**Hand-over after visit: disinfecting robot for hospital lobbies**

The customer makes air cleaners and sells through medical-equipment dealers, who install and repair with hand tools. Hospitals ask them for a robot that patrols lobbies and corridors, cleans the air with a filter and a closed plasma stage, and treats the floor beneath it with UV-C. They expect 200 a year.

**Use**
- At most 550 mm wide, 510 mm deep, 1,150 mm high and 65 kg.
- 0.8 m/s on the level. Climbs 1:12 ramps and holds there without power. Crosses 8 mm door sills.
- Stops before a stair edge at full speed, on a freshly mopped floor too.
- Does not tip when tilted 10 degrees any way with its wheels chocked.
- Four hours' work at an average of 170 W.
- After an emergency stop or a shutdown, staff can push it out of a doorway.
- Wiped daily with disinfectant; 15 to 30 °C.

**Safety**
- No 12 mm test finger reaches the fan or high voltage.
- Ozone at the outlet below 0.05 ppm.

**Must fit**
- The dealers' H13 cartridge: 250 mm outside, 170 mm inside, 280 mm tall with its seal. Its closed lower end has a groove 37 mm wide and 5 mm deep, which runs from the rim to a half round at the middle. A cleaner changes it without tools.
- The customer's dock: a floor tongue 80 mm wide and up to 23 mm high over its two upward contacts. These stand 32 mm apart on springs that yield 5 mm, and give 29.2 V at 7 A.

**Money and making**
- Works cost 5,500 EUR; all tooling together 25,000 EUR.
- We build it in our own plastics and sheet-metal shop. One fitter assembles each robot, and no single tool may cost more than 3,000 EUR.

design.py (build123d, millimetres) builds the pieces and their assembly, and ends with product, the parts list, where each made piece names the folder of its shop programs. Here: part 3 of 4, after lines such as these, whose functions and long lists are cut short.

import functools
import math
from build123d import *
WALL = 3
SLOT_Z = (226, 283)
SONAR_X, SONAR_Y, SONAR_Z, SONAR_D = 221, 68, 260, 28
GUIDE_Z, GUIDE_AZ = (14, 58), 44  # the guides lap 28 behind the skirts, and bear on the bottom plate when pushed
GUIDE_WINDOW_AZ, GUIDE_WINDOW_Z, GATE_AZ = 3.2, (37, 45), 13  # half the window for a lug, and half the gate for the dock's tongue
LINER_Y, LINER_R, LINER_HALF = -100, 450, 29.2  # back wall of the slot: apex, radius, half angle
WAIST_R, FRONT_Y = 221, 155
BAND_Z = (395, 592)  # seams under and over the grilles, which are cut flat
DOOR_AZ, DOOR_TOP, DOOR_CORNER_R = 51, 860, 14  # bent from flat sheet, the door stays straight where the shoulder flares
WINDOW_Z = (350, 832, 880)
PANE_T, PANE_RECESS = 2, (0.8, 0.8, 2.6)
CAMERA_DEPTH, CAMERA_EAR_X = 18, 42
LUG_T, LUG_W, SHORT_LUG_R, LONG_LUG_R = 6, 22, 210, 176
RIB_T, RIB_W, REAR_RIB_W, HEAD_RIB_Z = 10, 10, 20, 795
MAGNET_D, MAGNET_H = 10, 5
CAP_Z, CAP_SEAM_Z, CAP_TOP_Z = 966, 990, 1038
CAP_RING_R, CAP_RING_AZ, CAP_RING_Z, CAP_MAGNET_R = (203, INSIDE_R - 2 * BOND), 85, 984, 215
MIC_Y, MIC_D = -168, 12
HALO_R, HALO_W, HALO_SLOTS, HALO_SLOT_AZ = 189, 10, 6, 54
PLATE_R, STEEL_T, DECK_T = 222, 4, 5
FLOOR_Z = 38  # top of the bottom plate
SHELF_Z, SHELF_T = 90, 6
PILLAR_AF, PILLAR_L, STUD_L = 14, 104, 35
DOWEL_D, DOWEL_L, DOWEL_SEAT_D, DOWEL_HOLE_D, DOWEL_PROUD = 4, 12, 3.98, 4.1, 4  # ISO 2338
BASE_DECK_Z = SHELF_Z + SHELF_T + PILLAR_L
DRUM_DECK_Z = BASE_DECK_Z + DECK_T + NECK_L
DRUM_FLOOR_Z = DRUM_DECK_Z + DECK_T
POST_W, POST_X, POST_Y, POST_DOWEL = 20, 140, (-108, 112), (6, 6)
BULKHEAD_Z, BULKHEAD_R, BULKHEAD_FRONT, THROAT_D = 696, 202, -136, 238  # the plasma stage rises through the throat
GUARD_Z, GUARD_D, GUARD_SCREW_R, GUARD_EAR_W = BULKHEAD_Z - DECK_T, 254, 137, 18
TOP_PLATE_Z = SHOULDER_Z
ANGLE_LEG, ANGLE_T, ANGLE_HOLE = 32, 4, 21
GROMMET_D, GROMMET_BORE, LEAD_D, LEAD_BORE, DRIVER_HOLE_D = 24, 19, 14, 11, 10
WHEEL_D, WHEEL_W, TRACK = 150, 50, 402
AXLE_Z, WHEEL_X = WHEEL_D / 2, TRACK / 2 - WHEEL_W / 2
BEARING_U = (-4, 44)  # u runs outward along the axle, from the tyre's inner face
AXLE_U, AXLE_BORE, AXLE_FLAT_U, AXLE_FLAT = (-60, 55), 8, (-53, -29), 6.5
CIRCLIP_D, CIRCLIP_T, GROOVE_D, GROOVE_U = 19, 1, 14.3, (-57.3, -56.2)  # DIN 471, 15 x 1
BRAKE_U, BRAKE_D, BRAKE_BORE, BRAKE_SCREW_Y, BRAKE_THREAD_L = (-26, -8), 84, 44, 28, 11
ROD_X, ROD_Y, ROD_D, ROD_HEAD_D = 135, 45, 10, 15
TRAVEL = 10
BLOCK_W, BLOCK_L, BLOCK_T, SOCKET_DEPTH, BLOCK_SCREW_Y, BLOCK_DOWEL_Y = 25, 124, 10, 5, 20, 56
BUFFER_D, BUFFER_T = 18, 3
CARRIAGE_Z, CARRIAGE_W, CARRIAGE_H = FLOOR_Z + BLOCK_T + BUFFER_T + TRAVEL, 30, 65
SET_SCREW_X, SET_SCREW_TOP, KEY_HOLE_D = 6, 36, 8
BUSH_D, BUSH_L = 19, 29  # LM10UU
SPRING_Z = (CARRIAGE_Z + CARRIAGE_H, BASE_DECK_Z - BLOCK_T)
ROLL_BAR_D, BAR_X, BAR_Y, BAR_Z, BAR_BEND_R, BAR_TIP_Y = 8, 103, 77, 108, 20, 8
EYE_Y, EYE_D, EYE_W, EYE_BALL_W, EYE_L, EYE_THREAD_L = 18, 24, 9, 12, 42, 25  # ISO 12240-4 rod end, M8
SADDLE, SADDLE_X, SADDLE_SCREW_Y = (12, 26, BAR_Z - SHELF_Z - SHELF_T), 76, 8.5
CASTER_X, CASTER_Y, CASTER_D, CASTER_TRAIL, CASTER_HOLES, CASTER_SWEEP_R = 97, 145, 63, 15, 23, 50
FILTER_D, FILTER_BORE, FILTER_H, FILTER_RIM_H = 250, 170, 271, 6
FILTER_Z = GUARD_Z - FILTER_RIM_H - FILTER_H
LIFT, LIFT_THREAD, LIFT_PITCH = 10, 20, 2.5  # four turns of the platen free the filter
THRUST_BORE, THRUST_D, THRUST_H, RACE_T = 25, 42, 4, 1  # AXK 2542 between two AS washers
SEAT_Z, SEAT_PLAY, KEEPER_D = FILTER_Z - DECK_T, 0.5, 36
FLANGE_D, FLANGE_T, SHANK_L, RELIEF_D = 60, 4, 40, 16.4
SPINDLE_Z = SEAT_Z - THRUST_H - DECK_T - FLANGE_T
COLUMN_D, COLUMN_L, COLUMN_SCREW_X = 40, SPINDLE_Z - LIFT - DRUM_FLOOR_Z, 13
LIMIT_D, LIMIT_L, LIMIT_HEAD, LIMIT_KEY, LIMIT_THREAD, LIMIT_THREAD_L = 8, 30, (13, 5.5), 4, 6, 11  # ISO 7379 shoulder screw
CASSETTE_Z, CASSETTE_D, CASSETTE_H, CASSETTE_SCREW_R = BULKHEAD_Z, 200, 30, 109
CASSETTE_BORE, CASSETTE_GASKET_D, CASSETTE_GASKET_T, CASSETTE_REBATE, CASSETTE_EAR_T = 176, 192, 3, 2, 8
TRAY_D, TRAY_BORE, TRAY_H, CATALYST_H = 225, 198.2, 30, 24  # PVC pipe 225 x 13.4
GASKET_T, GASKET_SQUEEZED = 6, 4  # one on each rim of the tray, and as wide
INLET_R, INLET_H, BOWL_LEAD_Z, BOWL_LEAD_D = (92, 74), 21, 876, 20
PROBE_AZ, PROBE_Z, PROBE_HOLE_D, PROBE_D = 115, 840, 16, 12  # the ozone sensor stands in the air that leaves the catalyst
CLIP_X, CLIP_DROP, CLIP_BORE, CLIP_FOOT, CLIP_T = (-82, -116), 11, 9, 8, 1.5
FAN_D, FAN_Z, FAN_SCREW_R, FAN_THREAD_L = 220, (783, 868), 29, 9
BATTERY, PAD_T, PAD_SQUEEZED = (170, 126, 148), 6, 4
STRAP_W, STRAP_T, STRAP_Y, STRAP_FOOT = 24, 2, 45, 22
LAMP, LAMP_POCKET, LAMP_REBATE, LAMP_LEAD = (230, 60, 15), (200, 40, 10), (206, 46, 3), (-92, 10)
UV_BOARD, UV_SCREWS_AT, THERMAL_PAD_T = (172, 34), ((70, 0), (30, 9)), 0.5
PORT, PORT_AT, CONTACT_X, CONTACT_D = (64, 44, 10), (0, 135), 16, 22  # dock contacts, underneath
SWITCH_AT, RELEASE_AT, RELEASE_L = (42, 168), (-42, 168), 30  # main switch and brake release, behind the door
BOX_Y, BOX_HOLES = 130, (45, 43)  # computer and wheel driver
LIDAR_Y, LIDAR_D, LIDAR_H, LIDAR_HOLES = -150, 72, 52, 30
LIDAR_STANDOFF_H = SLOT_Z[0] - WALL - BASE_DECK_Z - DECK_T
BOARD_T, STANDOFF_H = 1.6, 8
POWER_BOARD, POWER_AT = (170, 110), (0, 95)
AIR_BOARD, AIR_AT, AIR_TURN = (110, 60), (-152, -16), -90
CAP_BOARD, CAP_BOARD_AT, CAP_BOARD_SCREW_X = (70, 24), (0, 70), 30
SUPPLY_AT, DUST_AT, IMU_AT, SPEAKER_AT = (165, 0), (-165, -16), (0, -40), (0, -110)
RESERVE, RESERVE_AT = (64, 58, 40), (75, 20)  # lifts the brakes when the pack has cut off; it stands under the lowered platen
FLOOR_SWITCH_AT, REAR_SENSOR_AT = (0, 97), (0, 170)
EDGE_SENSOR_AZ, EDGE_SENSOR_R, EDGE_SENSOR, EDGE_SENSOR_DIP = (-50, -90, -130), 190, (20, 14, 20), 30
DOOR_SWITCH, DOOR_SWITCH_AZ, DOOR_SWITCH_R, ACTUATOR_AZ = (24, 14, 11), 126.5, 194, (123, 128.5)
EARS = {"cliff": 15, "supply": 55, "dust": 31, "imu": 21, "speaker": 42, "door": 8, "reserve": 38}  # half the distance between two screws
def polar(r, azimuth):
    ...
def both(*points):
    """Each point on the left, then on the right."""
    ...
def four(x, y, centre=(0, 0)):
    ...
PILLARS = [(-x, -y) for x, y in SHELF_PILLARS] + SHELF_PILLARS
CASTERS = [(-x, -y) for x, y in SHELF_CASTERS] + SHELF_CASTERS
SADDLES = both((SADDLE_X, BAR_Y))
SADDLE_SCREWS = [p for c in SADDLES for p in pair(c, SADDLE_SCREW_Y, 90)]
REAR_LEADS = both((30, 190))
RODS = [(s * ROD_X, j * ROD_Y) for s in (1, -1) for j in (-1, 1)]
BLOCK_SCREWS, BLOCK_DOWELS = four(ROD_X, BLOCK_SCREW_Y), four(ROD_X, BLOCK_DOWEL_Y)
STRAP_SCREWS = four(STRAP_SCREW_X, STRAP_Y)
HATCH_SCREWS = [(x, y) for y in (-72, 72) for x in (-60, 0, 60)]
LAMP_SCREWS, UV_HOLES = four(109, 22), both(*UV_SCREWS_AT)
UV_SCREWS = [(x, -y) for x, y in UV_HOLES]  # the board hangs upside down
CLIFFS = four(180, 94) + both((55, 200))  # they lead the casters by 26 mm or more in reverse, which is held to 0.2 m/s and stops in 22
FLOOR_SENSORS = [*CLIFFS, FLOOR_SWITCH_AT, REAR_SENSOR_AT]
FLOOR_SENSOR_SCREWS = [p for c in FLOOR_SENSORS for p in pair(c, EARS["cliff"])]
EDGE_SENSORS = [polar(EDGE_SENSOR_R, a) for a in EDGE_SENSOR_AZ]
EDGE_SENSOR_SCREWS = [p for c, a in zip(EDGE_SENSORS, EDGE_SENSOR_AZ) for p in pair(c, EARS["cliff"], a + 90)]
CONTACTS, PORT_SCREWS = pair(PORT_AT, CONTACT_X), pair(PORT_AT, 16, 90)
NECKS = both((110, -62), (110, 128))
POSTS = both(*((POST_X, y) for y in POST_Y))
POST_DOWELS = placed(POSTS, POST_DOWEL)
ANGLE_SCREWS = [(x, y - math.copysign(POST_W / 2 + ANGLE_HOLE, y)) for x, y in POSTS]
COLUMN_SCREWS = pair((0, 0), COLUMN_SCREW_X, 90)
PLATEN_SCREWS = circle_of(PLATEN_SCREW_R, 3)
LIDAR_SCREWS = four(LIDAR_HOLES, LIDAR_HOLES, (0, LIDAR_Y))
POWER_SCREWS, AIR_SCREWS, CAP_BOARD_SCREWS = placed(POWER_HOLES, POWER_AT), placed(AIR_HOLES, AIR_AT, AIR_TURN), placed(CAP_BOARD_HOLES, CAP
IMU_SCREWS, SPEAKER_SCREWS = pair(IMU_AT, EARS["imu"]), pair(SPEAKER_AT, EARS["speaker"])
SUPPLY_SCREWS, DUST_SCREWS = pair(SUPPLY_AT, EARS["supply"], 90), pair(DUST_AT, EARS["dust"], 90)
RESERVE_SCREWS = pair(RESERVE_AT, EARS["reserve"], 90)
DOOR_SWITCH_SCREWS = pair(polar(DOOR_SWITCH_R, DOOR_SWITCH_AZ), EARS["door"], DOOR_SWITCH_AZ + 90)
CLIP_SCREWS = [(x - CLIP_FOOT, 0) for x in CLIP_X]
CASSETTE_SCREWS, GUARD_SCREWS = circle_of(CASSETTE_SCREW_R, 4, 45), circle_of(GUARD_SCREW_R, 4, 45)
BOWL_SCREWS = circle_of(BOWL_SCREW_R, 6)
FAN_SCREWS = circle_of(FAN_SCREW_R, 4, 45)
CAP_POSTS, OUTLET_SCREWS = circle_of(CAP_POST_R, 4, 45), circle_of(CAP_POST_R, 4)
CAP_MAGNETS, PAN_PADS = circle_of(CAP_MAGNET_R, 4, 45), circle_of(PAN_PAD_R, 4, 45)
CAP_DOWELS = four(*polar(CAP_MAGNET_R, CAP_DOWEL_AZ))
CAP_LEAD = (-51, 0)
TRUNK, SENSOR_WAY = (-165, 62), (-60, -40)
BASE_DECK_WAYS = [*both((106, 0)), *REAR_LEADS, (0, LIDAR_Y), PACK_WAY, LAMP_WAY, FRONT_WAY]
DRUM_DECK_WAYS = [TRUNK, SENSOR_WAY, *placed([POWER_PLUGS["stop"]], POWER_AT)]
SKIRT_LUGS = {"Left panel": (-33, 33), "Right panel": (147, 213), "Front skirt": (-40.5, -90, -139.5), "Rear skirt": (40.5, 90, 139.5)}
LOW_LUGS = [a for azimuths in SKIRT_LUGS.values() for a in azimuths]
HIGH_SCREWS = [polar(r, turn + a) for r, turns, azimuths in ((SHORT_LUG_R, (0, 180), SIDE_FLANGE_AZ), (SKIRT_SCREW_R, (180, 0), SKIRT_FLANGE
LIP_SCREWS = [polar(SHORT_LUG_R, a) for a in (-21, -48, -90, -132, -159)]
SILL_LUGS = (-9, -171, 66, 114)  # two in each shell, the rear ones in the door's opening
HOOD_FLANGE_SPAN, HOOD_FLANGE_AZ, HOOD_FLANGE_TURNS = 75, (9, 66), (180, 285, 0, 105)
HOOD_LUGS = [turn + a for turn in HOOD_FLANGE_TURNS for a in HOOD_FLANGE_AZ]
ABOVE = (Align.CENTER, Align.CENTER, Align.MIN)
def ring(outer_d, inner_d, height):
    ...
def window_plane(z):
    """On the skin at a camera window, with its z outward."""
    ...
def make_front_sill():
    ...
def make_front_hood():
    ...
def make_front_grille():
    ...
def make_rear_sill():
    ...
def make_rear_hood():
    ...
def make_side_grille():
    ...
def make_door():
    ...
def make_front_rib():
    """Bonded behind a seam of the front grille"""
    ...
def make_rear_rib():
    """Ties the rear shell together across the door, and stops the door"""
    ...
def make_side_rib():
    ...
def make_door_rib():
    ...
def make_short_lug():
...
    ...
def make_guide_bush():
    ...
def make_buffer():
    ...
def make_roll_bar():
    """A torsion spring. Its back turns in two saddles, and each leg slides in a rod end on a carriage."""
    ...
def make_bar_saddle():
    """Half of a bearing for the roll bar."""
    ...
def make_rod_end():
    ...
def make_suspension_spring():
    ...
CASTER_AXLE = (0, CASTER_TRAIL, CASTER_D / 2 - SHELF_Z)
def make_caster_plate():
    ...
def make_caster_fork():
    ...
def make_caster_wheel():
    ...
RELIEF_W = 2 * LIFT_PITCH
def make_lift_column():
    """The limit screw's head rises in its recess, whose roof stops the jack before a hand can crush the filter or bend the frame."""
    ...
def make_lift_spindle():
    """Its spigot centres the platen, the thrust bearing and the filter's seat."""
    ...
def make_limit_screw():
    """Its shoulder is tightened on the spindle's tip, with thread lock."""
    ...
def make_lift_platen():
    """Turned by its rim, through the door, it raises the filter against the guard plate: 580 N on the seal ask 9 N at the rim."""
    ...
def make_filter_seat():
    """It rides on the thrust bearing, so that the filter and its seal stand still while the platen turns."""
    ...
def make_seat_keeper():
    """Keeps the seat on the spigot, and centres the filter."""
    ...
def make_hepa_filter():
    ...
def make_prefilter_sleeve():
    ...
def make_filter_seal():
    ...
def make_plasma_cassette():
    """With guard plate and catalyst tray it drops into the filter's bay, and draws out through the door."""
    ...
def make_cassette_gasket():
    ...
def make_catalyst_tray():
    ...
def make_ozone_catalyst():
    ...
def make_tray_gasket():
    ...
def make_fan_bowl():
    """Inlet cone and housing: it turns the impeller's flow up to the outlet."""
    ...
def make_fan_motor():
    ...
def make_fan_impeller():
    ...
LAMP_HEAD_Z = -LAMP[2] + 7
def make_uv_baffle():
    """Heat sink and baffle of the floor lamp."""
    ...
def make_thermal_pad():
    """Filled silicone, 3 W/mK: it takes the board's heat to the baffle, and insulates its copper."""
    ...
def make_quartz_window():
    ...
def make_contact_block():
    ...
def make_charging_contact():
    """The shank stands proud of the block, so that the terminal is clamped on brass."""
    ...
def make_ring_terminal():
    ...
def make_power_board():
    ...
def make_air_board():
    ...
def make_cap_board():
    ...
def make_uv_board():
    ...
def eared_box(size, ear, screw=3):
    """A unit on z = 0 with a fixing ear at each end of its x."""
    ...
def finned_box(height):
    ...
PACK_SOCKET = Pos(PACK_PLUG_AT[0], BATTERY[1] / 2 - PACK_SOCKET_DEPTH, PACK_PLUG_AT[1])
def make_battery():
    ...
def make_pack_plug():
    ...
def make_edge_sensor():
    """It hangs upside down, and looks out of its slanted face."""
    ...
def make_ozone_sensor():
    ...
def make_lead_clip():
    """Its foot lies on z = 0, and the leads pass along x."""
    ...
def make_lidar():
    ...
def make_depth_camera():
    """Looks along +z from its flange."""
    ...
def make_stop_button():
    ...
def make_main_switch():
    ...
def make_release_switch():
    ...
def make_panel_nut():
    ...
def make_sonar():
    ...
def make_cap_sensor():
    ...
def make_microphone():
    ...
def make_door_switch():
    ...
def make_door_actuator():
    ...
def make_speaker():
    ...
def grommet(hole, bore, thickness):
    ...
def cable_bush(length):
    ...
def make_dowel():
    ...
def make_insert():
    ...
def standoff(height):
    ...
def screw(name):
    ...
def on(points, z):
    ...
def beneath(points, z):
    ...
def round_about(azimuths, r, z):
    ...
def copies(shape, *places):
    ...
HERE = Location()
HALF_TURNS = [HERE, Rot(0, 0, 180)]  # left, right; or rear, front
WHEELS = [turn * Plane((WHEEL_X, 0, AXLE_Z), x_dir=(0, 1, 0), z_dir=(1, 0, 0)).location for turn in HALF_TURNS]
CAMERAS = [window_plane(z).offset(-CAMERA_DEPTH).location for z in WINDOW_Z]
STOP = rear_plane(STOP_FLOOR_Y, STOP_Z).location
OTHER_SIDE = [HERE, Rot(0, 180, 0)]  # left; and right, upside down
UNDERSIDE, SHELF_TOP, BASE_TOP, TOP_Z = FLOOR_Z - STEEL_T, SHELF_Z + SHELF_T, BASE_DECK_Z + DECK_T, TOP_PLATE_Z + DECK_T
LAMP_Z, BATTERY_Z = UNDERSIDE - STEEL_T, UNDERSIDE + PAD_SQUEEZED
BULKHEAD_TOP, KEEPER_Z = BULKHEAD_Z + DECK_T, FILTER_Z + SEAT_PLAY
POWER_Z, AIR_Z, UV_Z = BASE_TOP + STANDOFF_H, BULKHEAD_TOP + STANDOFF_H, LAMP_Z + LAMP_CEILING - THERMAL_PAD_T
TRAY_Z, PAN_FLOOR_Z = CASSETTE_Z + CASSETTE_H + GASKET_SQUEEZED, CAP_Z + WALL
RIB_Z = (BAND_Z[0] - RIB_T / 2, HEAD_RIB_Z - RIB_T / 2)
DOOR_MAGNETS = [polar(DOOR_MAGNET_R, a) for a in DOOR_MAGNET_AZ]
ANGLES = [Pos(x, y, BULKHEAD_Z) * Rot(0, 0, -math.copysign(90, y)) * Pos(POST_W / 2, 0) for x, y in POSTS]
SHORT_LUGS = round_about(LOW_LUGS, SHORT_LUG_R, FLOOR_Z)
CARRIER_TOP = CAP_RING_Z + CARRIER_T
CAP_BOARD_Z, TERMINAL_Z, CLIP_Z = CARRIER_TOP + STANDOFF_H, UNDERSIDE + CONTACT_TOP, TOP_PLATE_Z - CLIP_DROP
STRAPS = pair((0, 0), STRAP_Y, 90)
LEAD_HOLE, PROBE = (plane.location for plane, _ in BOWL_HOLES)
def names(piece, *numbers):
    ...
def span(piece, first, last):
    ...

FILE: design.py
def put(what, way=None, travel=40):
    step = {"put": [what] if isinstance(what, str) else list(what)}
    return {**step, "from": list(way), "travel": travel} if way else step


def group(name, *steps):
    return {"group": name, "steps": list(steps)}


def made(name, material, finish, **more):
    return {name: {"folder": name.lower().replace(" ", "_"), "material": material, "finish": finish, **more}}


def bought(name, what, finish=None, grams=None, **more):
    return {name: {"bought": what, **({"finish": finish, "grams": grams} if finish else {}), **more}}


def thread(male, d, pitch, z0, z1, at=(0, 0)):
    return {"male": male, "d": d, "pitch": pitch, "from": [*at, z0], "to": [*at, z1]}


# The machine screws have nylon locking patches
SCREWS = {
    "Hub screw": "ISO4762 M3x10", "Set screw": "ISO4026 M6x12", "Rod screw": "ISO4762 M5x16", "Block screw": "ISO4762 M6x12",
    "Caster screw": "ISO7380 M5x10", "Shelf bolt": "ISO7380 M6x20", "Frame screw": "ISO7380 M6x20", "Neck screw": "ISO4762 M8x20",
    "Strap screw": "ISO7380 M4x6", "Box screw": "ISO7380 M4x8", "Cover screw": "ISO7380 M4x10", "Lamp screw": "ISO4762 M4x12",
    "Unit screw": "ISO7380 M3x8", "Board screw": "ISO7380 M3x6", "Long unit screw": "ISO7380 M3x16", "Port screw": "ISO7380 M3x14",
    "Terminal screw": "ISO7380 M4x8", "Hatch screw": "ISO7380 M4x8", "Platen screw": "ISO7380 M4x10", "Angle bolt": "ISO4762 M4x25",
    "Bulkhead screw": "ISO7380 M4x10", "Duct screw": "ISO7380 M4x8", "Fan screw": "ISO7380 M4x12", "Outlet screw": "ISO7380 M4x12",
    "Lidar screw": "ISO7380 M3x10", "Camera screw": "TAPPING 2.9x9.5", "Brake screw": "ISO4762 M5x40", "Shelf stud": f"ISO4026 M6x{STUD_L}",
    "Cassette screw": "ISO10642 M4x12", "Clip screw": "ISO7380 M3x6", "Saddle screw": "ISO4762 M4x30", "Guard screw": "ISO10642 M4x12", "Keeper screw": "ISO10642 M4x12",
}

if __name__ == "__main__":
    fix = lambda name, *places: copies(screw(SCREWS[name]), *places)
    assembly = Compound(children=[
        Pos(0, 0, UNDERSIDE) * make_bottom_plate(),  # Bottom plate-1
        *copies(make_axle(), WHEELS),  # Axle
        *copies(make_axle_sleeve(), [w * Pos(0, 0, BRAKE_U[0]) for w in WHEELS]),  # Axle sleeve
        *copies(make_circlip(), [w * Pos(0, 0, GROOVE_U[0]) for w in WHEELS]),  # Circlip
        *copies(make_motor_stator(), WHEELS),  # Motor stator
        *copies(make_encoder_head(), WHEELS),  # Encoder head
        *copies(make_encoder_ring(), [w * Pos(0, 0, INNER_SEAT) for w in WHEELS]),  # Encoder ring
        *copies(make_magnet_ring(), WHEELS),  # Magnet ring
        *copies(make_wheel_hub(), WHEELS),  # Wheel hub
        *copies(make_hub_cover(), WHEELS),  # Hub cover
        *copies(make_tyre(), WHEELS),  # Tyre
        *copies(make_bearing_inner(), [w * Pos(0, 0, u) for w in WHEELS for u in BEARING_U]),  # Bearing inner ring
        *copies(make_bearing_outer(), [w * Pos(0, 0, u) for w in WHEELS for u in BEARING_U]),  # Bearing outer ring
        *fix("Hub screw", [w * p for w in WHEELS for p in beneath(HUB_SCREWS, 0)]),  # Hub screw
        *copies(make_brake_magnet(), WHEELS),  # Brake magnet
        *copies(make_brake_rotor(), WHEELS),  # Brake rotor
        *fix("Brake screw", [w * p for w in WHEELS for p in beneath(BRAKE_SCREWS, BRAKE_U[0] - CARRIAGE_W)]),  # Brake screw
        *copies(make_carriage(), on(both((ROD_X, 0)), CARRIAGE_Z)),  # Carriage
        *fix("Set screw", on([(s * (ROD_X + x), 0) for s in (1, -1) for x in (-SET_SCREW_X, SET_SCREW_X)], AXLE_Z + AXLE_FLAT + 12)),  # Set screw
        *copies(make_guide_bush(), on(RODS, CARRIAGE_Z), on(RODS, SPRING_Z[0] - BUSH_L)),  # Guide bush
        *copies(make_guide_rod(), on(RODS, 0)),  # Guide rod
        *copies(make_rod_block(), on(both((ROD_X, 0)), FLOOR_Z), beneath(both((ROD_X, 0)), BASE_DECK_Z)),  # Rod block
        *copies(make_buffer(), on(RODS, FLOOR_Z + BLOCK_T), on(RODS, ROD_Z[1] - BUFFER_T)),  # Buffer
        Pos(0, 0, BAR_Z) * make_roll_bar(),  # Roll bar-1
        *copies(make_rod_end(), [Pos(s * BAR_X, EYE_Y, BAR_Z) * Rot(0, -s * 90, 0) for s in (1, -1)]),  # Rod end
        *copies(make_bar_saddle(), on(SADDLES, BAR_Z), beneath(SADDLES, BAR_Z)),  # Bar saddle
        *fix("Saddle screw", on(SADDLE_SCREWS, BAR_Z + SADDLE[2])),  # Saddle screw
        *copies(make_dowel(), on(BLOCK_DOWELS, FLOOR_Z - DOWEL_PROUD), on(BLOCK_DOWELS, BASE_DECK_Z + DOWEL_PROUD - DOWEL_L), on(POST_DOWELS, DRUM_FLOOR_Z - DOWEL_PROUD), on(CAP_DOWELS, CAP_RING_Z)),  # Dowel
        *copies(make_suspension_spring(), on(RODS, SPRING_Z[0])),  # Suspension spring
        *fix("Rod screw", beneath(RODS, FLOOR_Z), on(RODS, BASE_DECK_Z)),  # Rod screw
        *fix("Block screw", beneath(BLOCK_SCREWS, UNDERSIDE), on(BLOCK_SCREWS, BASE_TOP)),  # Block screw
        *copies(make_caster_shelf(), [turn * Pos(0, 0, SHELF_Z) for turn in HALF_TURNS[::-1]]),  # Caster shelf
        *copies(make_caster_plate(), on(CASTERS, SHELF_Z)),  # Caster plate
        *copies(make_caster_fork(), on(CASTERS, SHELF_Z)),  # Caster fork
        *copies(make_caster_wheel(), [p * Pos(CASTER_AXLE) * Rot(0, 90, 0) for p in on(CASTERS, SHELF_Z)]),  # Caster wheel
        *fix("Caster screw", *(beneath(four(CASTER_HOLES, CASTER_HOLES, c), SHELF_Z - 4) for c in CASTERS)),  # Caster screw
        *copies(make_shelf_spacer(), on(PILLARS, FLOOR_Z)),  # Shelf spacer
        *copies(make_pillar(), on(PILLARS, SHELF_TOP)),  # Pillar
        *fix("Shelf bolt", beneath(PILLARS, UNDERSIDE)),  # Shelf bolt
        *fix("Shelf stud", on(PILLARS, SHELF_Z + (SHELF_T + STUD_L) / 2)),  # Shelf stud
        Pos(0, -BOX_Y, SHELF_TOP) * finned_box(42),  # Computer-1
        Pos(0, BOX_Y, SHELF_TOP) * finned_box(30),  # Wheel driver-1
        *fix("Box screw", *(on(four(*BOX_HOLES, (0, y)), SHELF_TOP + 2) for y in (-BOX_Y, BOX_Y))),  # Box screw
        Pos(0, 0, LAMP_Z) * make_battery_tray(),  # Battery tray-1
        *fix("Hatch screw", beneath(HATCH_SCREWS, LAMP_Z)),  # Hatch screw
        *copies(make_battery_pad(), on(STRAPS, UNDERSIDE), on(STRAPS, BATTERY_Z + BATTERY[2] + PAD_SQUEEZED - PAD_T)),  # Battery pad
        Pos(0, 0, BATTERY_Z) * make_battery(),  # Battery-1
        Pos(0, 0, BATTERY_Z) * PACK_SOCKET * make_pack_plug(),  # Pack plug-1
        *copies(make_battery_strap(), on(STRAPS, UNDERSIDE)),  # Battery strap
        *fix("Strap screw", on(STRAP_SCREWS, UNDERSIDE + STRAP_T)),  # Strap screw
        Pos(0, 0, LAMP_Z) * make_uv_baffle(),  # UV baffle-1
        Pos(0, 0, UV_Z + THERMAL_PAD_T) * Rot(180, 0, 0) * make_thermal_pad(),  # Thermal pad-1
        Pos(0, 0, UV_Z) * Rot(180, 0, 0) * make_uv_board(),  # UV board-1
        Pos(0, 0, LAMP_Z - LAMP[2] + LAMP_REBATE[2]) * make_quartz_window(),  # Quartz window-1
        *fix("Lamp screw", beneath(LAMP_SCREWS, LAMP_Z + LAMP_HEAD_Z)),  # Lamp screw
        *copies(eared_box((20, 14, 10), EARS["cliff"]), beneath(CLIFFS, UNDERSIDE)),  # Cliff sensor
        *copies(eared_box((20, 14, 10), EARS["cliff"]), beneath([FLOOR_SWITCH_AT], UNDERSIDE)),  # Floor switch
        *copies(eared_box((20, 14, 10), EARS["cliff"]), beneath([REAR_SENSOR_AT], UNDERSIDE)),  # Rear sensor
        *copies(make_edge_sensor(), [p * Rot(0, 0, 90) * Rot(180, 0, 0) for p in round_about(EDGE_SENSOR_AZ, EDGE_SENSOR_R, DRUM_DECK_Z)]),  # Edge sensor
        Pos(*PORT_AT, UNDERSIDE) * make_contact_block(),  # Contact block-1
        *copies(make_charging_contact(), on(CONTACTS, UNDERSIDE)),  # Charging contact
        *copies(make_ring_terminal(), on(CONTACTS, TERMINAL_Z)),  # Ring terminal
        *fix("Terminal screw", on(CONTACTS, TERMINAL_Z + 1)),  # Terminal screw
        *fix("Port screw", beneath(PORT_SCREWS, UNDERSIDE - PORT[2])),  # Port screw
        Pos(*SWITCH_AT, DRUM_FLOOR_Z) * make_main_switch(),  # Main switch-1
        Pos(*RELEASE_AT, DRUM_FLOOR_Z) * make_release_switch(),  # Release switch-1
        STOP * make_stop_button(),  # Stop button-1
        *copies(make_panel_nut(), on([SWITCH_AT], DRUM_DECK_Z), [STOP * Pos(0, 0, -WALL)], on([RELEASE_AT], DRUM_DECK_Z)),  # Panel nut
        Pos(0, 0, BASE_DECK_Z) * make_base_deck(),  # Base deck-1
        *copies(make_neck_spacer(), on(NECKS, BASE_TOP)),  # Neck spacer
        *fix("Neck screw", beneath(NECKS, BASE_DECK_Z), on(NECKS, DRUM_FLOOR_Z + 1.6)),  # Neck screw
        *copies(ring(16, 8.4, 1.6), on(NECKS, DRUM_FLOOR_Z)),  # Neck washer

        *fix("Frame screw", on(PILLARS, BASE_TOP), beneath(POSTS + COLUMN_SCREWS, DRUM_DECK_Z), on(POSTS, TOP_Z), beneath(CAP_POSTS, TOP_PLATE_Z), on(CAP_POSTS, CARRIER_TOP)),  # Frame screw
        *copies(grommet(GROMMET_D, GROMMET_BORE, DECK_T), on(BASE_DECK_WAYS, BASE_DECK_Z), on(DRUM_DECK_WAYS, DRUM_DECK_Z), on([TRUNK], BULKHEAD_Z)),  # Grommet
        *copies(cable_bush(STEEL_T), on(FLOOR_SENSORS, FLOOR_Z), on(EDGE_SENSORS, DRUM_FLOOR_Z)),  # Cable bush
        *copies(cable_bush(SHELF_T), on([(-x, -y) for x, y in REAR_LEADS] + REAR_LEADS, SHELF_TOP), beneath([CAP_LEAD], TOP_PLATE_Z), on([LAMP_LEAD], UNDERSIDE)),  # Long cable bush
        *copies(standoff(LIDAR_STANDOFF_H), on(LIDAR_SCREWS, BASE_TOP)),  # Lidar standoff
        Pos(0, LIDAR_Y, SLOT_Z[0]) * make_lidar(),  # Lidar-1
        *fix("Lidar screw", on(LIDAR_SCREWS, SLOT_Z[0] + 3)),  # Lidar screw
        Pos(*IMU_AT, BASE_TOP) * eared_box((32, 28, 12), EARS["imu"]),  # Inertial unit-1
        Pos(*POWER_AT, POWER_Z) * make_power_board(),  # Power board-1
        Pos(*AIR_AT, AIR_Z) * Rot(0, 0, AIR_TURN) * make_air_board(),  # Air board-1
        Pos(*CAP_BOARD_AT, CAP_BOARD_Z) * make_cap_board(),  # Cap board-1
        *copies(standoff(STANDOFF_H), on(POWER_SCREWS, BASE_TOP), on(AIR_SCREWS, BULKHEAD_TOP), on(CAP_BOARD_SCREWS, CARRIER_TOP)),  # Board standoff
        *fix("Board screw", on(POWER_SCREWS, POWER_Z + BOARD_T), on(AIR_SCREWS, AIR_Z + BOARD_T), beneath(UV_SCREWS, UV_Z - BOARD_T), on(CAP_BOARD_SCREWS, CAP_BOARD_Z + BOARD_T)),  # Board screw
        *fix("Unit screw", beneath(FLOOR_SENSOR_SCREWS, UNDERSIDE - 3), on(IMU_SCREWS, BASE_TOP + 3), on(SPEAKER_SCREWS, DRUM_FLOOR_Z + 3), beneath(EDGE_SENSOR_SCREWS, DRUM_DECK_Z - 3)),  # Unit screw
        *fix("Unit screw", on(SUPPLY_SCREWS, BULKHEAD_TOP + 3), beneath(DUST_SCREWS, BULKHEAD_Z - 3), on(RESERVE_SCREWS, DRUM_FLOOR_Z + 3)),  # Unit screw
        HERE * make_front_skirt(),  # Front skirt-1
        HERE * make_rear_skirt(),  # Rear skirt-1
        HERE * make_left_panel(),  # Left panel-1
        HERE * make_right_panel(),  # Right panel-1
        HERE * make_slot_lip(),  # Slot lip-1
        Pos(0, 0, DRUM_DECK_Z - LUG_T) * make_lip_rib(),  # Lip rib-1
        Pos(0, 0, SLOT_Z[0] - WALL - LUG_T) * make_floor_rib(),  # Floor rib-1
        *copies(make_slot_cheek(), [Pos(0, 0, sum(SLOT_Z) / 2) * turn for turn in OTHER_SIDE]),  # Slot cheek
        Pos(0, LINER_Y + LINER_R) * make_slot_wall(),  # Slot wall-1
        Pos(0, 0, SLOT_Z[0] - WALL) * make_slot_floor(),  # Slot floor-1
        Rot(0, 0, 180) * make_green_light_guide(),  # Green light guide-1
        HERE * make_rear_light_guide(),  # Rear light guide-1
        Rot(0, 0, 180) * light_strip(178 - GUIDE_AZ),  # Green light strip-1
        *copies(light_strip(89 - GATE_AZ), [HERE, Rot(0, 0, 89 + GATE_AZ - GUIDE_AZ)]),  # Rear light strip
        *copies(make_sonar_bezel(), [Pos(0, 0, SONAR_Z) * turn for turn in OTHER_SIDE]),  # Sonar bezel
        *copies(make_sonar(), [Pos(s * SONAR_X, SONAR_Y, SONAR_Z) * Rot(0, s * 90, 0) for s in (1, -1)]),  # Sonar
        *copies(make_short_lug(), SHORT_LUGS),  # Short lug
        *copies(make_side_flange(), round_about((0, 180), 0, BASE_TOP)),  # Side flange
        *copies(make_skirt_flange(), round_about((180, 0), 0, BASE_TOP)),  # Skirt flange
        *copies(make_hood_flange(), round_about(HOOD_FLANGE_TURNS, 0, TOP_PLATE_Z - LUG_T)),  # Hood flange
        Pos(0, 0, DRUM_FLOOR_Z) * make_front_sill_flange(),  # Front sill flange-1
        Pos(0, 0, DRUM_FLOOR_Z) * make_rear_sill_flange(),  # Rear sill flange-1
        *copies(make_insert(), [p * Pos(0, 0, LUG_T) for p in SHORT_LUGS], on(lug_holes(HOOD_LUGS, LONG_LUG_R), TOP_PLATE_Z), on(LIP_SCREWS, DRUM_DECK_Z)),  # Insert
        *fix("Cover screw", beneath(lug_holes(LOW_LUGS, SHORT_LUG_R), UNDERSIDE), on(HIGH_SCREWS, BASE_TOP + LUG_T)),  # Cover screw
        *fix("Cover screw", on(lug_holes(HOOD_LUGS, LONG_LUG_R), TOP_Z), on(lug_holes(SILL_LUGS, LONG_LUG_R), DRUM_FLOOR_Z + LUG_T), on(LIP_SCREWS, DRUM_FLOOR_Z)),  # Cover screw
        Pos(0, 0, DRUM_DECK_Z) * make_drum_deck(),  # Drum deck-1
        Pos(*SPEAKER_AT, DRUM_FLOOR_Z) * make_speaker(),  # Speaker-1
        Pos(*RESERVE_AT, DRUM_FLOOR_Z) * Rot(0, 0, 90) * eared_box(RESERVE, EARS["reserve"]),  # Reserve battery-1
        *copies(make_post(), on(POSTS, DRUM_FLOOR_Z)),  # Post
        Pos(0, 0, DRUM_FLOOR_Z) * make_lift_column(),  # Lift column-1
        Pos(0, 0, SPINDLE_Z) * make_lift_spindle(),  # Lift spindle-1
        Pos(0, 0, SPINDLE_Z - SHANK_L) * Rot(180, 0, 0) * make_limit_screw(),  # Limit screw-1
        Pos(0, 0, SPINDLE_Z + FLANGE_T) * make_lift_platen(),  # Lift platen-1
        *fix("Platen screw", on(PLATEN_SCREWS, SPINDLE_Z + FLANGE_T + DECK_T)),  # Platen screw
        Pos(0, 0, SEAT_Z - THRUST_H) * ring(THRUST_D, THRUST_BORE, THRUST_H - RACE_T),  # Thrust bearing-1
        Pos(0, 0, SEAT_Z - RACE_T) * ring(THRUST_D, THRUST_BORE, RACE_T),  # Thrust race-1
        Pos(0, 0, SEAT_Z) * make_filter_seat(),  # Filter seat-1
        Pos(0, 0, KEEPER_Z) * make_seat_keeper(),  # Seat keeper-1
        *fix("Keeper screw", on([(0, 0)], KEEPER_Z + STEEL_T)),  # Keeper screw
        Pos(0, 0, FILTER_Z) * make_hepa_filter(),  # HEPA filter-1
        Pos(0, 0, FILTER_Z + 10) * make_prefilter_sleeve(),  # Prefilter sleeve-1
        Pos(0, 0, FILTER_Z + FILTER_H) * make_filter_seal(),  # Filter seal-1
        *copies(make_bulkhead_angle(), ANGLES),  # Bulkhead angle
        *fix("Angle bolt", [p * Pos(-POST_W, 0, -ANGLE_HOLE) * Rot(0, -90, 0) for p in ANGLES]),  # Angle bolt
        Pos(0, 0, BULKHEAD_Z) * make_bulkhead(),  # Bulkhead-1
        *fix("Bulkhead screw", on(ANGLE_SCREWS, BULKHEAD_TOP)),  # Bulkhead screw
        Pos(0, 0, GUARD_Z) * make_guard_plate(),  # Guard plate-1
        *fix("Guard screw", beneath(GUARD_SCREWS, GUARD_Z)),  # Guard screw
        Pos(0, 0, CASSETTE_Z) * make_cassette_gasket(),  # Cassette gasket-1
        Pos(0, 0, CASSETTE_Z) * make_plasma_cassette(),  # Plasma cassette-1
        *fix("Cassette screw", beneath(CASSETTE_SCREWS, GUARD_Z)),  # Cassette screw
        Pos(*SUPPLY_AT, BULKHEAD_TOP) * Rot(0, 0, 90) * eared_box((100, 44, 30), EARS["supply"]),  # Plasma supply-1
        Pos(*DUST_AT, BULKHEAD_Z) * Rot(180, 0, 90) * eared_box((52, 38, 22), EARS["dust"]),  # Air sensor-1
        Pos(*polar(DOOR_SWITCH_R, DOOR_SWITCH_AZ), BULKHEAD_TOP) * Rot(0, 0, DOOR_SWITCH_AZ + 90) * make_door_switch(),  # Door switch-1
        *fix("Long unit screw", on(DOOR_SWITCH_SCREWS, BULKHEAD_TOP + DOOR_SWITCH[2])),  # Long unit screw
        Pos(0, 0, BULKHEAD_TOP) * make_door_actuator(),  # Door actuator-1
        Pos(0, 0, TRAY_Z) * make_catalyst_tray(),  # Catalyst tray-1
        Pos(0, 0, TRAY_Z + TRAY_H - CATALYST_H) * make_ozone_catalyst(),  # Ozone catalyst-1
        *copies(make_tray_gasket(), [Pos(0, 0, TRAY_Z + TRAY_H), Pos(0, 0, TRAY_Z - GASKET_T)]),  # Tray gasket
        HERE * make_fan_bowl(),  # Fan bowl-1
        *fix("Duct screw", beneath(BOWL_SCREWS, TOP_PLATE_Z - WALL - 0.8)),  # Duct screw
        *copies(ring(9, 4.3, 0.8), beneath(BOWL_SCREWS, TOP_PLATE_Z - WALL), on(OUTLET_SCREWS, NECK[0] + WALL)),  # Duct washer
        PROBE * grommet(PROBE_HOLE_D, PROBE_D, WALL + 0.8),  # Bowl grommet-1
        PROBE * make_ozone_sensor(),  # Ozone sensor-1
        LEAD_HOLE * grommet(BOWL_LEAD_D, BOWL_LEAD_D - 4, WALL + 0.8),  # Lead grommet-1
        *copies(make_lead_clip(), [Pos(x, 0, TOP_PLATE_Z) for x in CLIP_X]),  # Lead clip
        *fix("Clip screw", beneath(CLIP_SCREWS, TOP_PLATE_Z - CLIP_T)),  # Clip screw
        HERE * make_fan_motor(),  # Fan motor-1
        HERE * make_fan_impeller(),  # Fan impeller-1
        *fix("Fan screw", on(FAN_SCREWS, TOP_Z)),  # Fan screw
        Pos(0, 0, TOP_PLATE_Z) * make_top_plate(),  # Top plate-1
        HERE * make_front_sill(),  # Front sill-1
        HERE * make_front_grille(),  # Front grille-1
        HERE * make_front_hood(),  # Front hood-1
        *copies(make_front_rib(), [HERE, Pos(0, 0, BAND_Z[1] - BAND_Z[0])]),  # Front rib
        *copies(make_camera_window(), [window_plane(z).offset(-recess).location for z, recess in zip(WINDOW_Z, PANE_RECESS)]),  # Camera window
        HERE * make_sill_camera_holder(),  # Sill camera holder-1
        HERE * make_brow_camera_holder(),  # Brow camera holder-1
        HERE * make_top_camera_holder(),  # Top camera holder-1
        *copies(make_depth_camera(), CAMERAS),  # Depth camera
        *fix("Camera screw", [c * p for c in CAMERAS for p in beneath(both((CAMERA_EAR_X, 0)), -3)]),  # Camera screw
        HERE * make_rear_sill(),  # Rear sill-1
        HERE * make_rear_hood(),  # Rear hood-1
        *copies(make_side_grille(), [HERE, Rot(0, 0, 180 - DOOR_AZ)]),  # Side grille
        *copies(make_rear_rib(), [Pos(0, 0, z) for z in RIB_Z]),  # Rear rib
        *copies(make_side_rib(), round_about((0, 180 - DOOR_AZ), 0, BAND_Z[1] - RIB_T / 2)),  # Side rib
        HERE * make_stop_cup(),  # Stop cup-1
        HERE * make_finger_cup(),  # Finger cup-1
        HERE * make_door(),  # Door-1
        *copies(make_door_rib(), [Pos(0, 0, z + RIB_T) for z in RIB_Z]),  # Door rib
        *copies(Cylinder(MAGNET_D / 2, MAGNET_H, align=ABOVE), *(on(DOOR_MAGNETS, z + RIB_T - drop) for drop in (MAGNET_H, 0) for z in RIB_Z), *(on(CAP_MAGNETS, CARRIER_TOP - drop) for drop in (MAGNET_H, 0))),  # Magnet
        HERE * make_outlet_dish(),  # Outlet dish-1
        HERE * make_outlet_neck(),  # Outlet neck-1
        *fix("Outlet screw", on(OUTLET_SCREWS, NECK[0] + WALL + 0.8)),  # Outlet screw
        *copies(make_cap_pillar(), on(CAP_POSTS, TOP_Z)),  # Cap pillar
        Pos(0, 0, CAP_RING_Z) * make_cap_carrier(),  # Cap carrier-1
        HERE * make_cap_pan(),  # Cap pan-1
        *copies(make_pan_pad(), on(PAN_PADS, PAN_FLOOR_Z)),  # Pan pad
        Pos(0, 0, PAN_FLOOR_Z) * make_blue_light_ring(),  # Blue light ring-1
        Pos(0, 0, PAN_FLOOR_Z + 3) * ring(2 * HALO_R + HALO_W, 2 * HALO_R - HALO_W, 2),  # Blue light strip-1
        Pos(0, MIC_Y, CAP_Z) * make_microphone(),  # Microphone-1
        *copies(make_cap_ring(), round_about((0, 180), 0, CARRIER_TOP)),  # Cap ring
        HERE * make_cap_top(),  # Cap top-1
        *copies(make_cap_sensor(), HALF_TURNS),  # Cap sensor
    ])

    WHITE, CHARCOAL, BLACK = "#f2f2f0 plastic", "#33373b plastic", "#0c0c0e plastic"
    STEEL, SHEET, BAR = "mild steel S235", "aluminium 5052-H32", "aluminium 6061-T6"
    MOTOR, FAN = "frameless outer-rotor brushless motor 24 V 100 W, 1 N m/A, with Hall sensors", "brushless fan motor 24 V 60 W, wide input to 32 V, 2500 rpm, with backward-curved impeller 220 mm"
    ENCODER, CASTER, FILTER = "magnetic ring encoder 5 V, 1024 pulses", "swivel caster 63 mm, plate 60 x 60, 50 kg", "HEPA H13 filter cartridge 250 x 170 x 280"
    BRAKE, INTERLOCK = "spring-applied brake 24 V 7 W, 3.2 N m, 84 x 18", "coded magnetic interlock switch 24 V 1.5 A"
    THRUST = "needle thrust bearing AXK 2542 with two AS washers, 25 x 42 x 4"
    pieces = {
        **{k: v for name in ("Front sill", "Front grille", "Front hood", "Rear sill", "Rear hood", "Side grille", "Door", "Cap pan", "Cap top", "Cap ring",
                             "Front rib", "Rear rib", "Side rib", "Door rib", "Hood flange", "Front sill flange", "Rear sill flange", "Pan pad") for k, v in made(name, "ABS", WHITE).items()},
        **{k: v for name in ("Front skirt", "Rear skirt", "Left panel", "Right panel", "Slot lip") for k, v in made(name, "ABS", CHARCOAL).items()},
        **{k: v for name in ("Slot wall", "Slot floor", "Outlet dish", "Outlet neck", "Fan bowl", "Short lug", "Lip rib", "Floor rib", "Side flange", "Skirt flange") for k, v in made(name, "ABS", BLACK).items()},
        **{k: v for name in ("Sill camera holder", "Brow camera holder", "Top camera holder", "Contact block", "Bar saddle") for k, v in made(name, "PA12", BLACK).items()},
        **{k: v for name in ("Base deck", "Bulkhead", "Guard plate", "Lift platen", "Filter seat", "Cap carrier") for k, v in made(name, SHEET, "aluminium").items()},
        **{k: v for name in ("Drum deck", "Top plate") for k, v in made(name, SHEET, "black anodised aluminium").items()},
        **{k: v for name in ("Wheel hub", "Hub cover", "Carriage", "Rod block", "Pillar", "Shelf spacer", "Cap pillar", "Post", "UV baffle") for k, v in made(name, BAR, "aluminium").items()},
        **{k: v for name in ("Bottom plate", "Caster shelf", "Battery tray", "Battery strap", "Bulkhead angle", "Seat keeper") for k, v in made(name, STEEL, "zinc steel").items()},
        **{k: v for name in ("Power board", "Air board", "UV board", "Cap board") for k, v in made(name, "FR4", "green").items()},
        **made("Stop cup", "PA12", WHITE), **made("Finger cup", "PA12", WHITE), **made("Catalyst tray", "PVC", "grey plastic"),
        **made("Sonar bezel", "PA12", CHARCOAL), **made("Slot cheek", "PA12", CHARCOAL), **made("Thermal pad", "silicone", "grey rubber"),
        **made("Roll bar", "spring steel", "blackened steel"), **made("Axle sleeve", "free-cutting steel 11SMnPb30", "zinc steel"),
        **made("Camera window", "acrylic", "#050508 plastic"), **made("Blue light ring", "acrylic", "#4050ff plastic"),
        **made("Green light guide", "PET", "#10d050 plastic"), **made("Rear light guide", "PET", "#10d050 plastic"),
        **made("Axle", "steel C45", "blackened steel"), **made("Guide rod", "steel C45", "blackened steel"), **made("Neck spacer", "free-cutting steel 11SMnPb30", "zinc steel"),
        **made("Lift column", BAR, "aluminium", threads=[thread(False, LIFT_THREAD, LIFT_PITCH, COLUMN_L, COLUMN_L - SHANK_L - 4)]),
        **made("Lift spindle", "free-cutting steel 11SMnPb30", "zinc steel", threads=[thread(True, LIFT_THREAD, LIFT_PITCH, -RELIEF_W, -SHANK_L)]),
        **made("Suspension spring", "spring steel", "blackened steel"), **made("Charging contact", "brass C360", "nickel"),
        **made("Buffer", "rubber NR", "black rubber"), **{k: v for name in ("Battery pad", "Cassette gasket", "Tray gasket") for k, v in made(name, "foam", "black foam").items()},
        **{k: v for name, what in SCREWS.items() for k, v in bought(name, what).items()},
        **bought("Neck washer", "ISO7089 M8"), **bought("Duct washer", "ISO7089 M4"),
        **bought("Insert", "INSERT M4x6"), **bought("Dowel", f"ISO2338 {DOWEL_D}x{DOWEL_L}"), **bought("Magnet", f"MAGNET {MAGNET_D}x{MAGNET_H}"),
        **bought("Bearing inner ring", "BEARING 6202"), **bought("Bearing outer ring", "BEARING 6202"),
        **bought("Motor stator", MOTOR, "copper", 1050), **bought("Magnet ring", MOTOR, "steel", 380),
        **bought("Encoder head", ENCODER, "green plastic", 10), **bought("Encoder ring", ENCODER, "black plastic", 6),
        **bought("Tyre", "polyurethane tyre ring 150 x 50 x 128", "dark grey rubber", 275, material="rubber"),
        **bought("Brake magnet", BRAKE, "zinc steel", 410, threads=[thread(False, 5, 0.8, BRAKE_U[0], BRAKE_U[0] + BRAKE_THREAD_L, p) for p in BRAKE_SCREWS]), **bought("Brake rotor", BRAKE, "dark grey plastic", 40),
        **bought("Guide bush", "linear ball bearing LM10UU, 10 x 19 x 29", "steel", 30), **bought("Circlip", "circlip DIN 471, 15 x 1", "blackened steel", 1, material="spring steel", flexible=True),
        **bought("Rod end", "rod end ISO 12240-4, bore 8, M8 male, maintenance-free", "zinc steel", 33, threads=[thread(True, 8, 1.25, EYE_THREAD_L - EYE_L, -EYE_L)]),
        **bought("Limit screw", f"shoulder screw ISO 7379, {LIMIT_D} x {LIMIT_L}, M{LIMIT_THREAD}", "blackened steel", 19, threads=[thread(True, LIMIT_THREAD, 1, 0, -LIMIT_THREAD_L)]),
        **bought("Thrust bearing", THRUST, "steel", 14), **bought("Thrust race", THRUST, "steel", 7),
        **bought("Caster plate", CASTER, "zinc steel", 150), **bought("Caster fork", CASTER, "zinc steel", 140), **bought("Caster wheel", CASTER, "grey plastic", 80),
        **bought("Battery", "LiFePO4 battery pack 25.6 V 30 Ah with protection board and thermistor, which it reports by CAN", "#1c58b8 plastic", 6800),
        **bought("Reserve battery", "boxed LiFePO4 battery pack 25.6 V 0.6 Ah with protection board", "#1c58b8 plastic", 190),
        **bought("Pack plug", "keyed battery plug 32 V 40 A with two signal pins", "yellow plastic", 18),
        **bought("Computer", "fanless navigation computer 24 V 25 W, wide input, with Wi-Fi, LTE, CAN, USB, amplifier and sensor inputs", "black anodised aluminium", 900),
        **bought("Wheel driver", "two-channel brushless servo driver 24 V, wide input to 36 V, 15 A a channel, CAN, with two isolated safe-torque-off inputs and a 1 A brake output", "black anodised aluminium", 480),
        **bought("Lidar", "planar lidar 5 V 2 W, 25 m", BLACK, 190), **bought("Depth camera", "stereo depth camera module, USB 5 V 2 W", BLACK, 40),
        **bought("Inertial unit", "six-axis inertial sensor, USB 5 V", "orange plastic", 20), **bought("Cliff sensor", "infrared cliff sensor 5 V", BLACK, 8),
        **bought("Sonar", "ultrasonic range sensor 5 V, 28 mm", "#24272a plastic", 20), **bought("Cap sensor", "infrared presence sensor 5 V", BLACK, 4),
        **bought("Microphone", "microphone module 5 V", BLACK, 3), **bought("Speaker", "boxed loudspeaker 4 ohm 5 W", BLACK, 110),
        **bought("Edge sensor", "time-of-flight range sensor 5 V, 2 m, 100 Hz", BLACK, 10), **bought("Rear sensor", "infrared range sensor and dock receiver 5 V", BLACK, 8),
        **bought("Floor switch", "reflex proximity switch 5 V, 40 mm", BLACK, 8), **bought("Ozone sensor", "electrochemical ozone probe 5 V, 12 mm", "#3868a8 plastic", 15),
        **bought("Air sensor", "dust sensor 5 V", "#3868a8 plastic", 45), **bought("Door switch", INTERLOCK, BLACK, 12), **bought("Door actuator", "coded magnet for the interlock switch", BLACK, 8),
        **bought("Stop button", "latching emergency stop switch 22 mm, two NC contacts 24 V 3 A", "#b01018 plastic", 35, threads=[thread(True, 22, 1, 0, -14)]),
        **bought("Main switch", "latching main switch 22 mm, 32 V 30 A", BLACK, 45, threads=[thread(True, 22, 1, 0, -14)]),
        **bought("Release switch", "latching selector switch 22 mm, one changeover and one NC contact, 32 V 3 A", "yellow plastic", 30, threads=[thread(True, 22, 1, 0, -14)]),
        **bought("Panel nut", "panel nut M22 x 1", "nickel", 8, threads=[thread(False, 22, 1, 0, -5)]),
        **{k: v for name, h, grams in (("Board standoff", STANDOFF_H, 2), ("Lidar standoff", LIDAR_STANDOFF_H, 4))
           for k, v in bought(name, f"hexagon standoff M3 x {h}, male and female", "brass", grams, threads=[thread(True, 3, 0.5, 0, -5), thread(False, 3, 0.5, h, h - 6)]).items()},
        **bought("Ring terminal", "insulated ring terminal M4, 15 A", "tin", 1),
        **bought("Lead grommet", "rubber grommet 20 x 16 x 3", "black rubber", 2, material="rubber"), **bought("Lead clip", "nylon stand-off cable clip 9 mm", BLACK, 1, material="PA6"),
        **bought("Grommet", "rubber grommet 24 x 19 x 5", "black rubber", 3, material="rubber"), **bought("Bowl grommet", "rubber grommet 16 x 12 x 3", "black rubber", 2, material="rubber"),
        **bought("Cable bush", "nylon cable bush 14 x 11 x 4", BLACK, 1, material="PA6"), **bought("Long cable bush", "nylon cable bush 14 x 11 x 6", BLACK, 1, material="PA6"),
        **bought("Quartz window", "quartz glass 204 x 44 x 2", "clear", 39, material="glass"),
        **bought("Green light strip", "green COB LED strip 12 V 3 W, 340 x 8, sealed", "#10d050 plastic", 12), **bought("Rear light strip", "green COB LED strip 12 V 1 W, 115 x 8, sealed", "#10d050 plastic", 4),
        **bought("Blue light strip", "blue side-bending LED strip 12 V 8 W", "#4050ff plastic", 35),
        **bought("HEPA filter", FILTER, "white paper", 1250), **bought("Filter seal", FILTER, "black foam", 15, material="foam"),
        **bought("Prefilter sleeve", "carbon foam prefilter sleeve 248 x 6", "dark grey foam", 150, material="foam"),
        **bought("Plasma cassette", "dielectric barrier plasma cassette 200 mm, 3 kV 20 W, with shrouded plug", "#d8d4c8 plastic", 1300, threads=[thread(False, 4, 0.7, 0, CASSETTE_EAR_T, p) for p in CASSETTE_SCREWS]),
        **bought("Plasma supply", "potted high-voltage supply 24 V to 3 kV, 25 W, wide input to 32 V", BLACK, 280), **bought("Ozone catalyst", "manganese oxide honeycomb 198 x 24", "#383430 paint", 450),
        **bought("Fan motor", FAN, "aluminium", 620, threads=[thread(False, 4, 0.7, TOP_PLATE_Z, TOP_PLATE_Z - FAN_THREAD_L, p) for p in FAN_SCREWS]), **bought("Fan impeller", FAN, "dark grey plastic", 680),
    }

    UP, DOWN, FRONT, REAR = (0, 0, 1), (0, 0, -1), (0, -1, 0), (0, 1, 0)
    outward = lambda azimuth: (*polar(1, azimuth), 0)
    bodies, joints, stops, springs, joins, order = {"chassis": ["Bottom plate-1"]}, [], [], [], [], []

    def join(how, base, *others):
        joins.extend([other, base, how] for other in others)

    def inserts(base, *numbers):
        join("press", base, *names("Insert", *numbers))
        return put(names("Insert", *numbers), UP, 8)

    # Hub wheels and their suspension
    for n, (side, s) in enumerate((("left", 1), ("right", -1)), 1):
        out, back, two = (s, 0, 0), (-s, 0, 0), (2 * n - 1, 2 * n)
        one = lambda *kinds: [f"{kind}-{n}" for kind in kinds]
        inner, outer, hub_screws = names("Bearing inner ring", *two), names("Bearing outer ring", *two), span("Hub screw", 6 * n - 5, 6 * n)
        low, high = (lambda kind: names(kind, *two)), (lambda kind: names(kind, *(k + 4 for k in two)))
        bodies[f"{side} carriage"] = one("Carriage", "Axle", "Axle sleeve", "Circlip", "Rod end", "Motor stator", "Encoder head", "Brake magnet") + inner + low("Brake screw") + low("Set screw") + low("Guide bush") + high("Guide bush")
        bodies[f"{side} wheel"] = one("Wheel hub", "Hub cover", "Tyre", "Magnet ring", "Encoder ring", "Brake rotor") + outer + hub_screws
        # The casters keep the chassis level, and each sprung wheel follows the floor into a dip or over a sill
        joints += [{"name": f"{side} suspension", "type": "slide", "on": "chassis", "moves": f"{side} carriage", "at": [s * ROD_X, 0, AXLE_Z], "axis": UP, "range": [-TRAVEL, TRAVEL]},
                   {"name": f"{side} wheel", "type": "hinge", "on": f"{side} carriage", "moves": f"{side} wheel", "at": [s * TRACK / 2, 0, AXLE_Z], "axis": [1, 0, 0]}]
        stops += [{"joint": f"{side} suspension", "at": at, "between": [end("Guide bush")[0], end("Buffer")[0]]} for at, end in ((-TRAVEL, low), (TRAVEL, high))]
        springs += [{"copy": f"Suspension spring-{k}", "from": [f"{side} carriage", [*RODS[k - 1], SPRING_Z[0]]], "to": ["chassis", [*RODS[k - 1], SPRING_Z[1]]]} for k in two]
        join("press", f"Axle-{n}", f"Motor stator-{n}", *inner)
        join("glue", f"Motor stator-{n}", f"Encoder head-{n}")
        join("press", f"Hub cover-{n}", outer[0])
        join("glue", f"Hub cover-{n}", f"Encoder ring-{n}")
        join("press", f"Wheel hub-{n}", outer[1])
        join("glue", f"Wheel hub-{n}", *one("Magnet ring", "Tyre"))
        join("glue", f"Carriage-{n}", *low("Guide bush"), *high("Guide bush"), f"Rod end-{n}")  # with retaining compound
        low_dowels, high_dowels = names("Dowel", n, n + 2), names("Dowel", n + 4, n + 6)
        join("press", f"Rod block-{n}", *low_dowels)
        join("press", f"Rod block-{n + 2}", *high_dowels)
        for k in two:
            join("press", f"Guide rod-{k}", *names("Buffer", k, k + 4))
        order += [
            group(f"{side} hub", put(one("Wheel hub")), put(one("Tyre"), out, 55), put([inner[1], outer[1]], back, 60), put(one("Magnet ring"), back, 45)),
            group(f"{side} cover", put(one("Hub cover")), put([inner[0], outer[0]], out, 20), put(one("Encoder ring"), out, 20)),
            group(f"{side} slider", put(one("Carriage")), put(low("Guide bush"), DOWN, 35), put(high("Guide bush"), UP, 35), put(one("Rod end"), back, 30)),
            group(f"{side} motor", put(one("Axle")), put(one("Motor stator"), back, 110), put(one("Encoder head"), back, 85), put(f"@{side} hub", out, 65),
                  put(f"@{side} cover", back, 75), put(hub_screws, back, 15), put(one("Axle sleeve"), back, 60), put(one("Brake magnet", "Brake rotor"), back, 57), put(f"@{side} slider", back, 40),
                  put(one("Circlip"), back, 8), put(low("Brake screw"), back, 45), put(low("Set screw"), UP, 50)),
            group(f"{side} drive", put(f"Rod block-{n + 2}"), put(high_dowels, UP, 12), put(low("Guide rod"), DOWN, 10), put(high("Rod screw"), UP, 20), put(low("Suspension spring"), DOWN, 155),
                  put(high("Buffer"), DOWN, 105), put(f"@{side} motor", DOWN, 125), put(low("Buffer"), DOWN, 15), put(f"Rod block-{n}", DOWN, 10), put(low_dowels, DOWN, 12), put(low("Rod screw"), DOWN, 20)),
        ]
    springs.append({"copy": "Roll bar-1", "from": ["left carriage", [BAR_X, EYE_Y, BAR_Z]], "to": ["right carriage", [-BAR_X, EYE_Y, BAR_Z]]})

    # Casters, on their shelves
    for n, (x, y) in enumerate(CASTERS, 1):
        bodies[f"caster fork {n}"], bodies[f"caster wheel {n}"] = [f"Caster fork-{n}"], [f"Caster wheel-{n}"]
        joints += [{"name": f"caster swivel {n}", "type": "hinge", "on": "chassis", "moves": f"caster fork {n}", "at": [x, y, SHELF_Z - 10], "axis": UP},
                   {"name": f"caster wheel {n}", "type": "hinge", "on": f"caster fork {n}", "moves": f"caster wheel {n}", "at": [x, y + CASTER_TRAIL, CASTER_D / 2], "axis": [1, 0, 0]}]
    for n, end in enumerate(("front", "rear"), 1):
        join("glue", f"Caster shelf-{n}", *span("Long cable bush", 2 * n - 1, 2 * n))
        order.append(group(f"{end} shelf", put(f"Caster shelf-{n}"), put(span("Long cable bush", 2 * n - 1, 2 * n), UP),
                           *(put([f"Caster {part}-{k}" for part in ("plate", "fork", "wheel")], DOWN) for k in (2 * n - 1, 2 * n)),
                           put(span("Caster screw", 8 * n - 7, 8 * n), DOWN, 12)))

    # Base covers. Their flanges and lugs are bonded in a jig, which sets the height
    covers, last = {}, 0
    for k, ((cover, azimuths), way) in enumerate(zip(SKIRT_LUGS.items(), ((1, 0, 0), (-1, 0, 0), FRONT, REAR))):
        numbers, inside = range(last + 1, (last := last + len(azimuths)) + 1), [-v for v in way]
        if k < 2:
            bonded, fittings = [f"Side flange-{k + 1}", f"Slot cheek-{k + 1}"], [put(f"Sonar-{k + 1}", way), put(f"Sonar bezel-{k + 1}", way)]
            join("glue", f"{cover}-1", f"Sonar-{k + 1}", f"Sonar bezel-{k + 1}")
        else:
            bonded = [f"Skirt flange-{k - 1}", *(("Floor rib-1", "Green light guide-1") if way == FRONT else ("Rear light guide-1",))]
            strips = ["Green light strip-1"] if way == FRONT else span("Rear light strip", 1, 2)
            fittings = [put(strips, inside)]
            join("glue", bonded[-1], *strips)
        join("glue", f"{cover}-1", *bonded, *names("Short lug", *numbers))
        lugs = [step for n, a in zip(numbers, azimuths) for step in (put(f"Short lug-{n}", outward(a + 180), 20), inserts(f"Short lug-{n}", n))]
        covers[cover] = [group(cover.lower(), put(f"{cover}-1"), put(bonded, inside), *lugs, *fittings), put(f"@{cover.lower()}", way, 120),
                         put(names("Cover screw", *numbers), DOWN), put(span("Cover screw", 2 * k + 11, 2 * k + 12), UP, 110)]

    # Base
    join("glue", "Battery tray-1", *span("Battery pad", 1, 2), "Long cable bush-6")  # the pads are self-adhesive
    for n in (1, 2):
        join("glue", f"Battery strap-{n}", f"Battery pad-{n + 2}")
    join("glue", "UV baffle-1", "Quartz window-1")
    join("glue", "Bottom plate-1", *span("Cable bush", 1, 8))
    join("glue", "Contact block-1", *span("Charging contact", 1, 2))
    join("glue", "Slot wall-1", "Slot floor-1")

    order += [
        group("lamp", put("UV baffle-1"), put("Thermal pad-1", DOWN), put("UV board-1", DOWN), put(span("Board screw", 11, 14), DOWN), put("Quartz window-1", DOWN)),
        group("contacts", put("Contact block-1"), put(span("Charging contact", 1, 2), DOWN)),
        group("base deck", put("Base deck-1"), put(span("Neck spacer", 1, 4), UP), put(span("Neck screw", 1, 4), DOWN), put(span("Grommet", 1, 8), UP)),
        put("Bottom plate-1"), put(span("Cable bush", 1, 8), UP), put("@contacts", DOWN), put(span("Port screw", 1, 2), DOWN), put(span("Ring terminal", 1, 2), UP), put(span("Terminal screw", 1, 2), UP),
        put([*span("Cliff sensor", 1, 6), "Floor switch-1", "Rear sensor-1"], DOWN), put(span("Unit screw", 1, 16), DOWN),
        put("@left drive", UP, 200), put("@right drive", UP, 200), put(span("Block screw", 1, 4), DOWN),
        put(span("Shelf spacer", 1, 6), UP), put(span("Shelf bolt", 1, 6), DOWN), put(span("Shelf stud", 1, 6), UP), put("@front shelf", UP, 200), put("@rear shelf", UP, 200),
        group("roll bar", put("Roll bar-1"), put(span("Bar saddle", 1, 2), DOWN)), {"put": ["@roll bar"], "path": [[0, 20, 0], [0, 0, 100]]},
        put(span("Bar saddle", 3, 4), UP), put(span("Saddle screw", 1, 4), UP),
        put(["Computer-1", "Wheel driver-1"], UP, 110), put(span("Box screw", 1, 8), UP, 10), put(span("Pillar", 1, 6), UP),
        put("@base deck", UP), put(span("Frame screw", 1, 6) + span("Block screw", 5, 8), UP),
        put(span("Lidar standoff", 1, 4) + span("Board standoff", 1, 6) + ["Inertial unit-1"], UP), put(span("Unit screw", 17, 18), UP), put("Power board-1", UP, 100), put(span("Board screw", 1, 6), UP),
        *covers["Front skirt"],
        group("liner", put("Slot wall-1"), put("Slot floor-1", FRONT)), put("@liner", UP, 110), put("Lidar-1", UP, 100), put(span("Lidar screw", 1, 4), UP),
        *covers["Left panel"], *covers["Right panel"],
        # The pack's plug, the lamp's plug and the fuses are reached with the rear skirt off, while the robot stands
        *(group(f"strap {n}", put(f"Battery strap-{n}"), put(f"Battery pad-{n + 2}", DOWN)) for n in (1, 2)),
        group("battery", put("Battery tray-1"), put(["Long cable bush-6", *span("Battery pad", 1, 2)], UP), put("@lamp", DOWN), put(span("Lamp screw", 1, 4), DOWN), put("Battery-1", UP),
              put("@strap 1", UP, 160), put("@strap 2", UP, 160), put(span("Strap screw", 1, 4), UP, 10)),
        put("@battery", DOWN, 190), put(span("Hatch screw", 1, 6), DOWN, 12), put("Pack plug-1", REAR, 180),
    ]

    # Drum frame and air path
    bodies.update({"impeller": ["Fan impeller-1"], "filter jack": ["Lift spindle-1", "Limit screw-1", "Lift platen-1", *span("Platen screw", 1, 3), "Thrust bearing-1", "Seat keeper-1", "Keeper screw-1"],
                   "filter seat": ["Filter seat-1", "Thrust race-1"],
                   "filter": ["HEPA filter-1", "Filter seal-1", "Prefilter sleeve-1"], "door": ["Door-1", "Door actuator-1", *span("Door rib", 1, 2), *span("Magnet", 5, 8)]})
    lowered = -360 * LIFT / LIFT_PITCH
    joints += [{"name": "fan", "type": "hinge", "on": "chassis", "moves": "impeller", "at": [0, 0, FAN_Z[1] - 20], "axis": UP},
               # The thread locks itself, and the squeezed seal keeps it loaded
               {"name": "filter lift", "type": "screw", "on": "chassis", "moves": "filter jack", "at": [0, 0, SPINDLE_Z - SHANK_L / 2], "axis": UP, "pitch": LIFT_PITCH,
                "range": [lowered, 0], "holds_by": ["Lift spindle-1", "Lift column-1"]},
               {"name": "filter seat", "type": "hinge", "on": "filter jack", "moves": "filter seat", "at": [0, 0, SEAT_Z], "axis": UP},
               {"name": "filter", "type": "slide", "on": "filter seat", "moves": "filter", "at": [0, 0, FILTER_Z], "axis": REAR, "range": [0, 370], "comes_out": True, "after": {"filter lift": lowered}},
               {"name": "door", "type": "slide", "on": "chassis", "moves": "door", "at": [0, WAIST_R, BAND_Z[1]], "axis": REAR, "range": [0, 400], "loose": True,
                "holds_by": ["Magnet-5", "Magnet-1"]}]  # four such pairs hold it
    stops += [{"joint": "filter lift", "at": lowered, "between": ["Lift spindle-1", "Lift column-1"]}, {"joint": "filter lift", "at": 0, "between": ["HEPA filter-1", "Guard plate-1"]},
              {"joint": "filter", "at": 0, "between": ["HEPA filter-1", "Seat keeper-1"]}, {"joint": "door", "at": 0, "between": ["Door-1", "Rear rib-2"]}]
    join("glue", "Slot lip-1", "Lip rib-1")
    join("glue", "Drum deck-1", *span("Cable bush", 9, 11))
    for n in range(1, 5):
        join("press", f"Post-{n}", f"Dowel-{n + 8}")
        order.append(group(f"post {n}", put(f"Post-{n}"), put(f"Dowel-{n + 8}", DOWN, 12)))
    join("glue", "Top plate-1", "Long cable bush-5")
    join("press", "Bowl grommet-1", "Ozone sensor-1")
    join("glue", "Plasma cassette-1", "Cassette gasket-1")
    join("glue", "Catalyst tray-1", *span("Tray gasket", 1, 2), "Ozone catalyst-1")  # with silicone: they are renewed as one
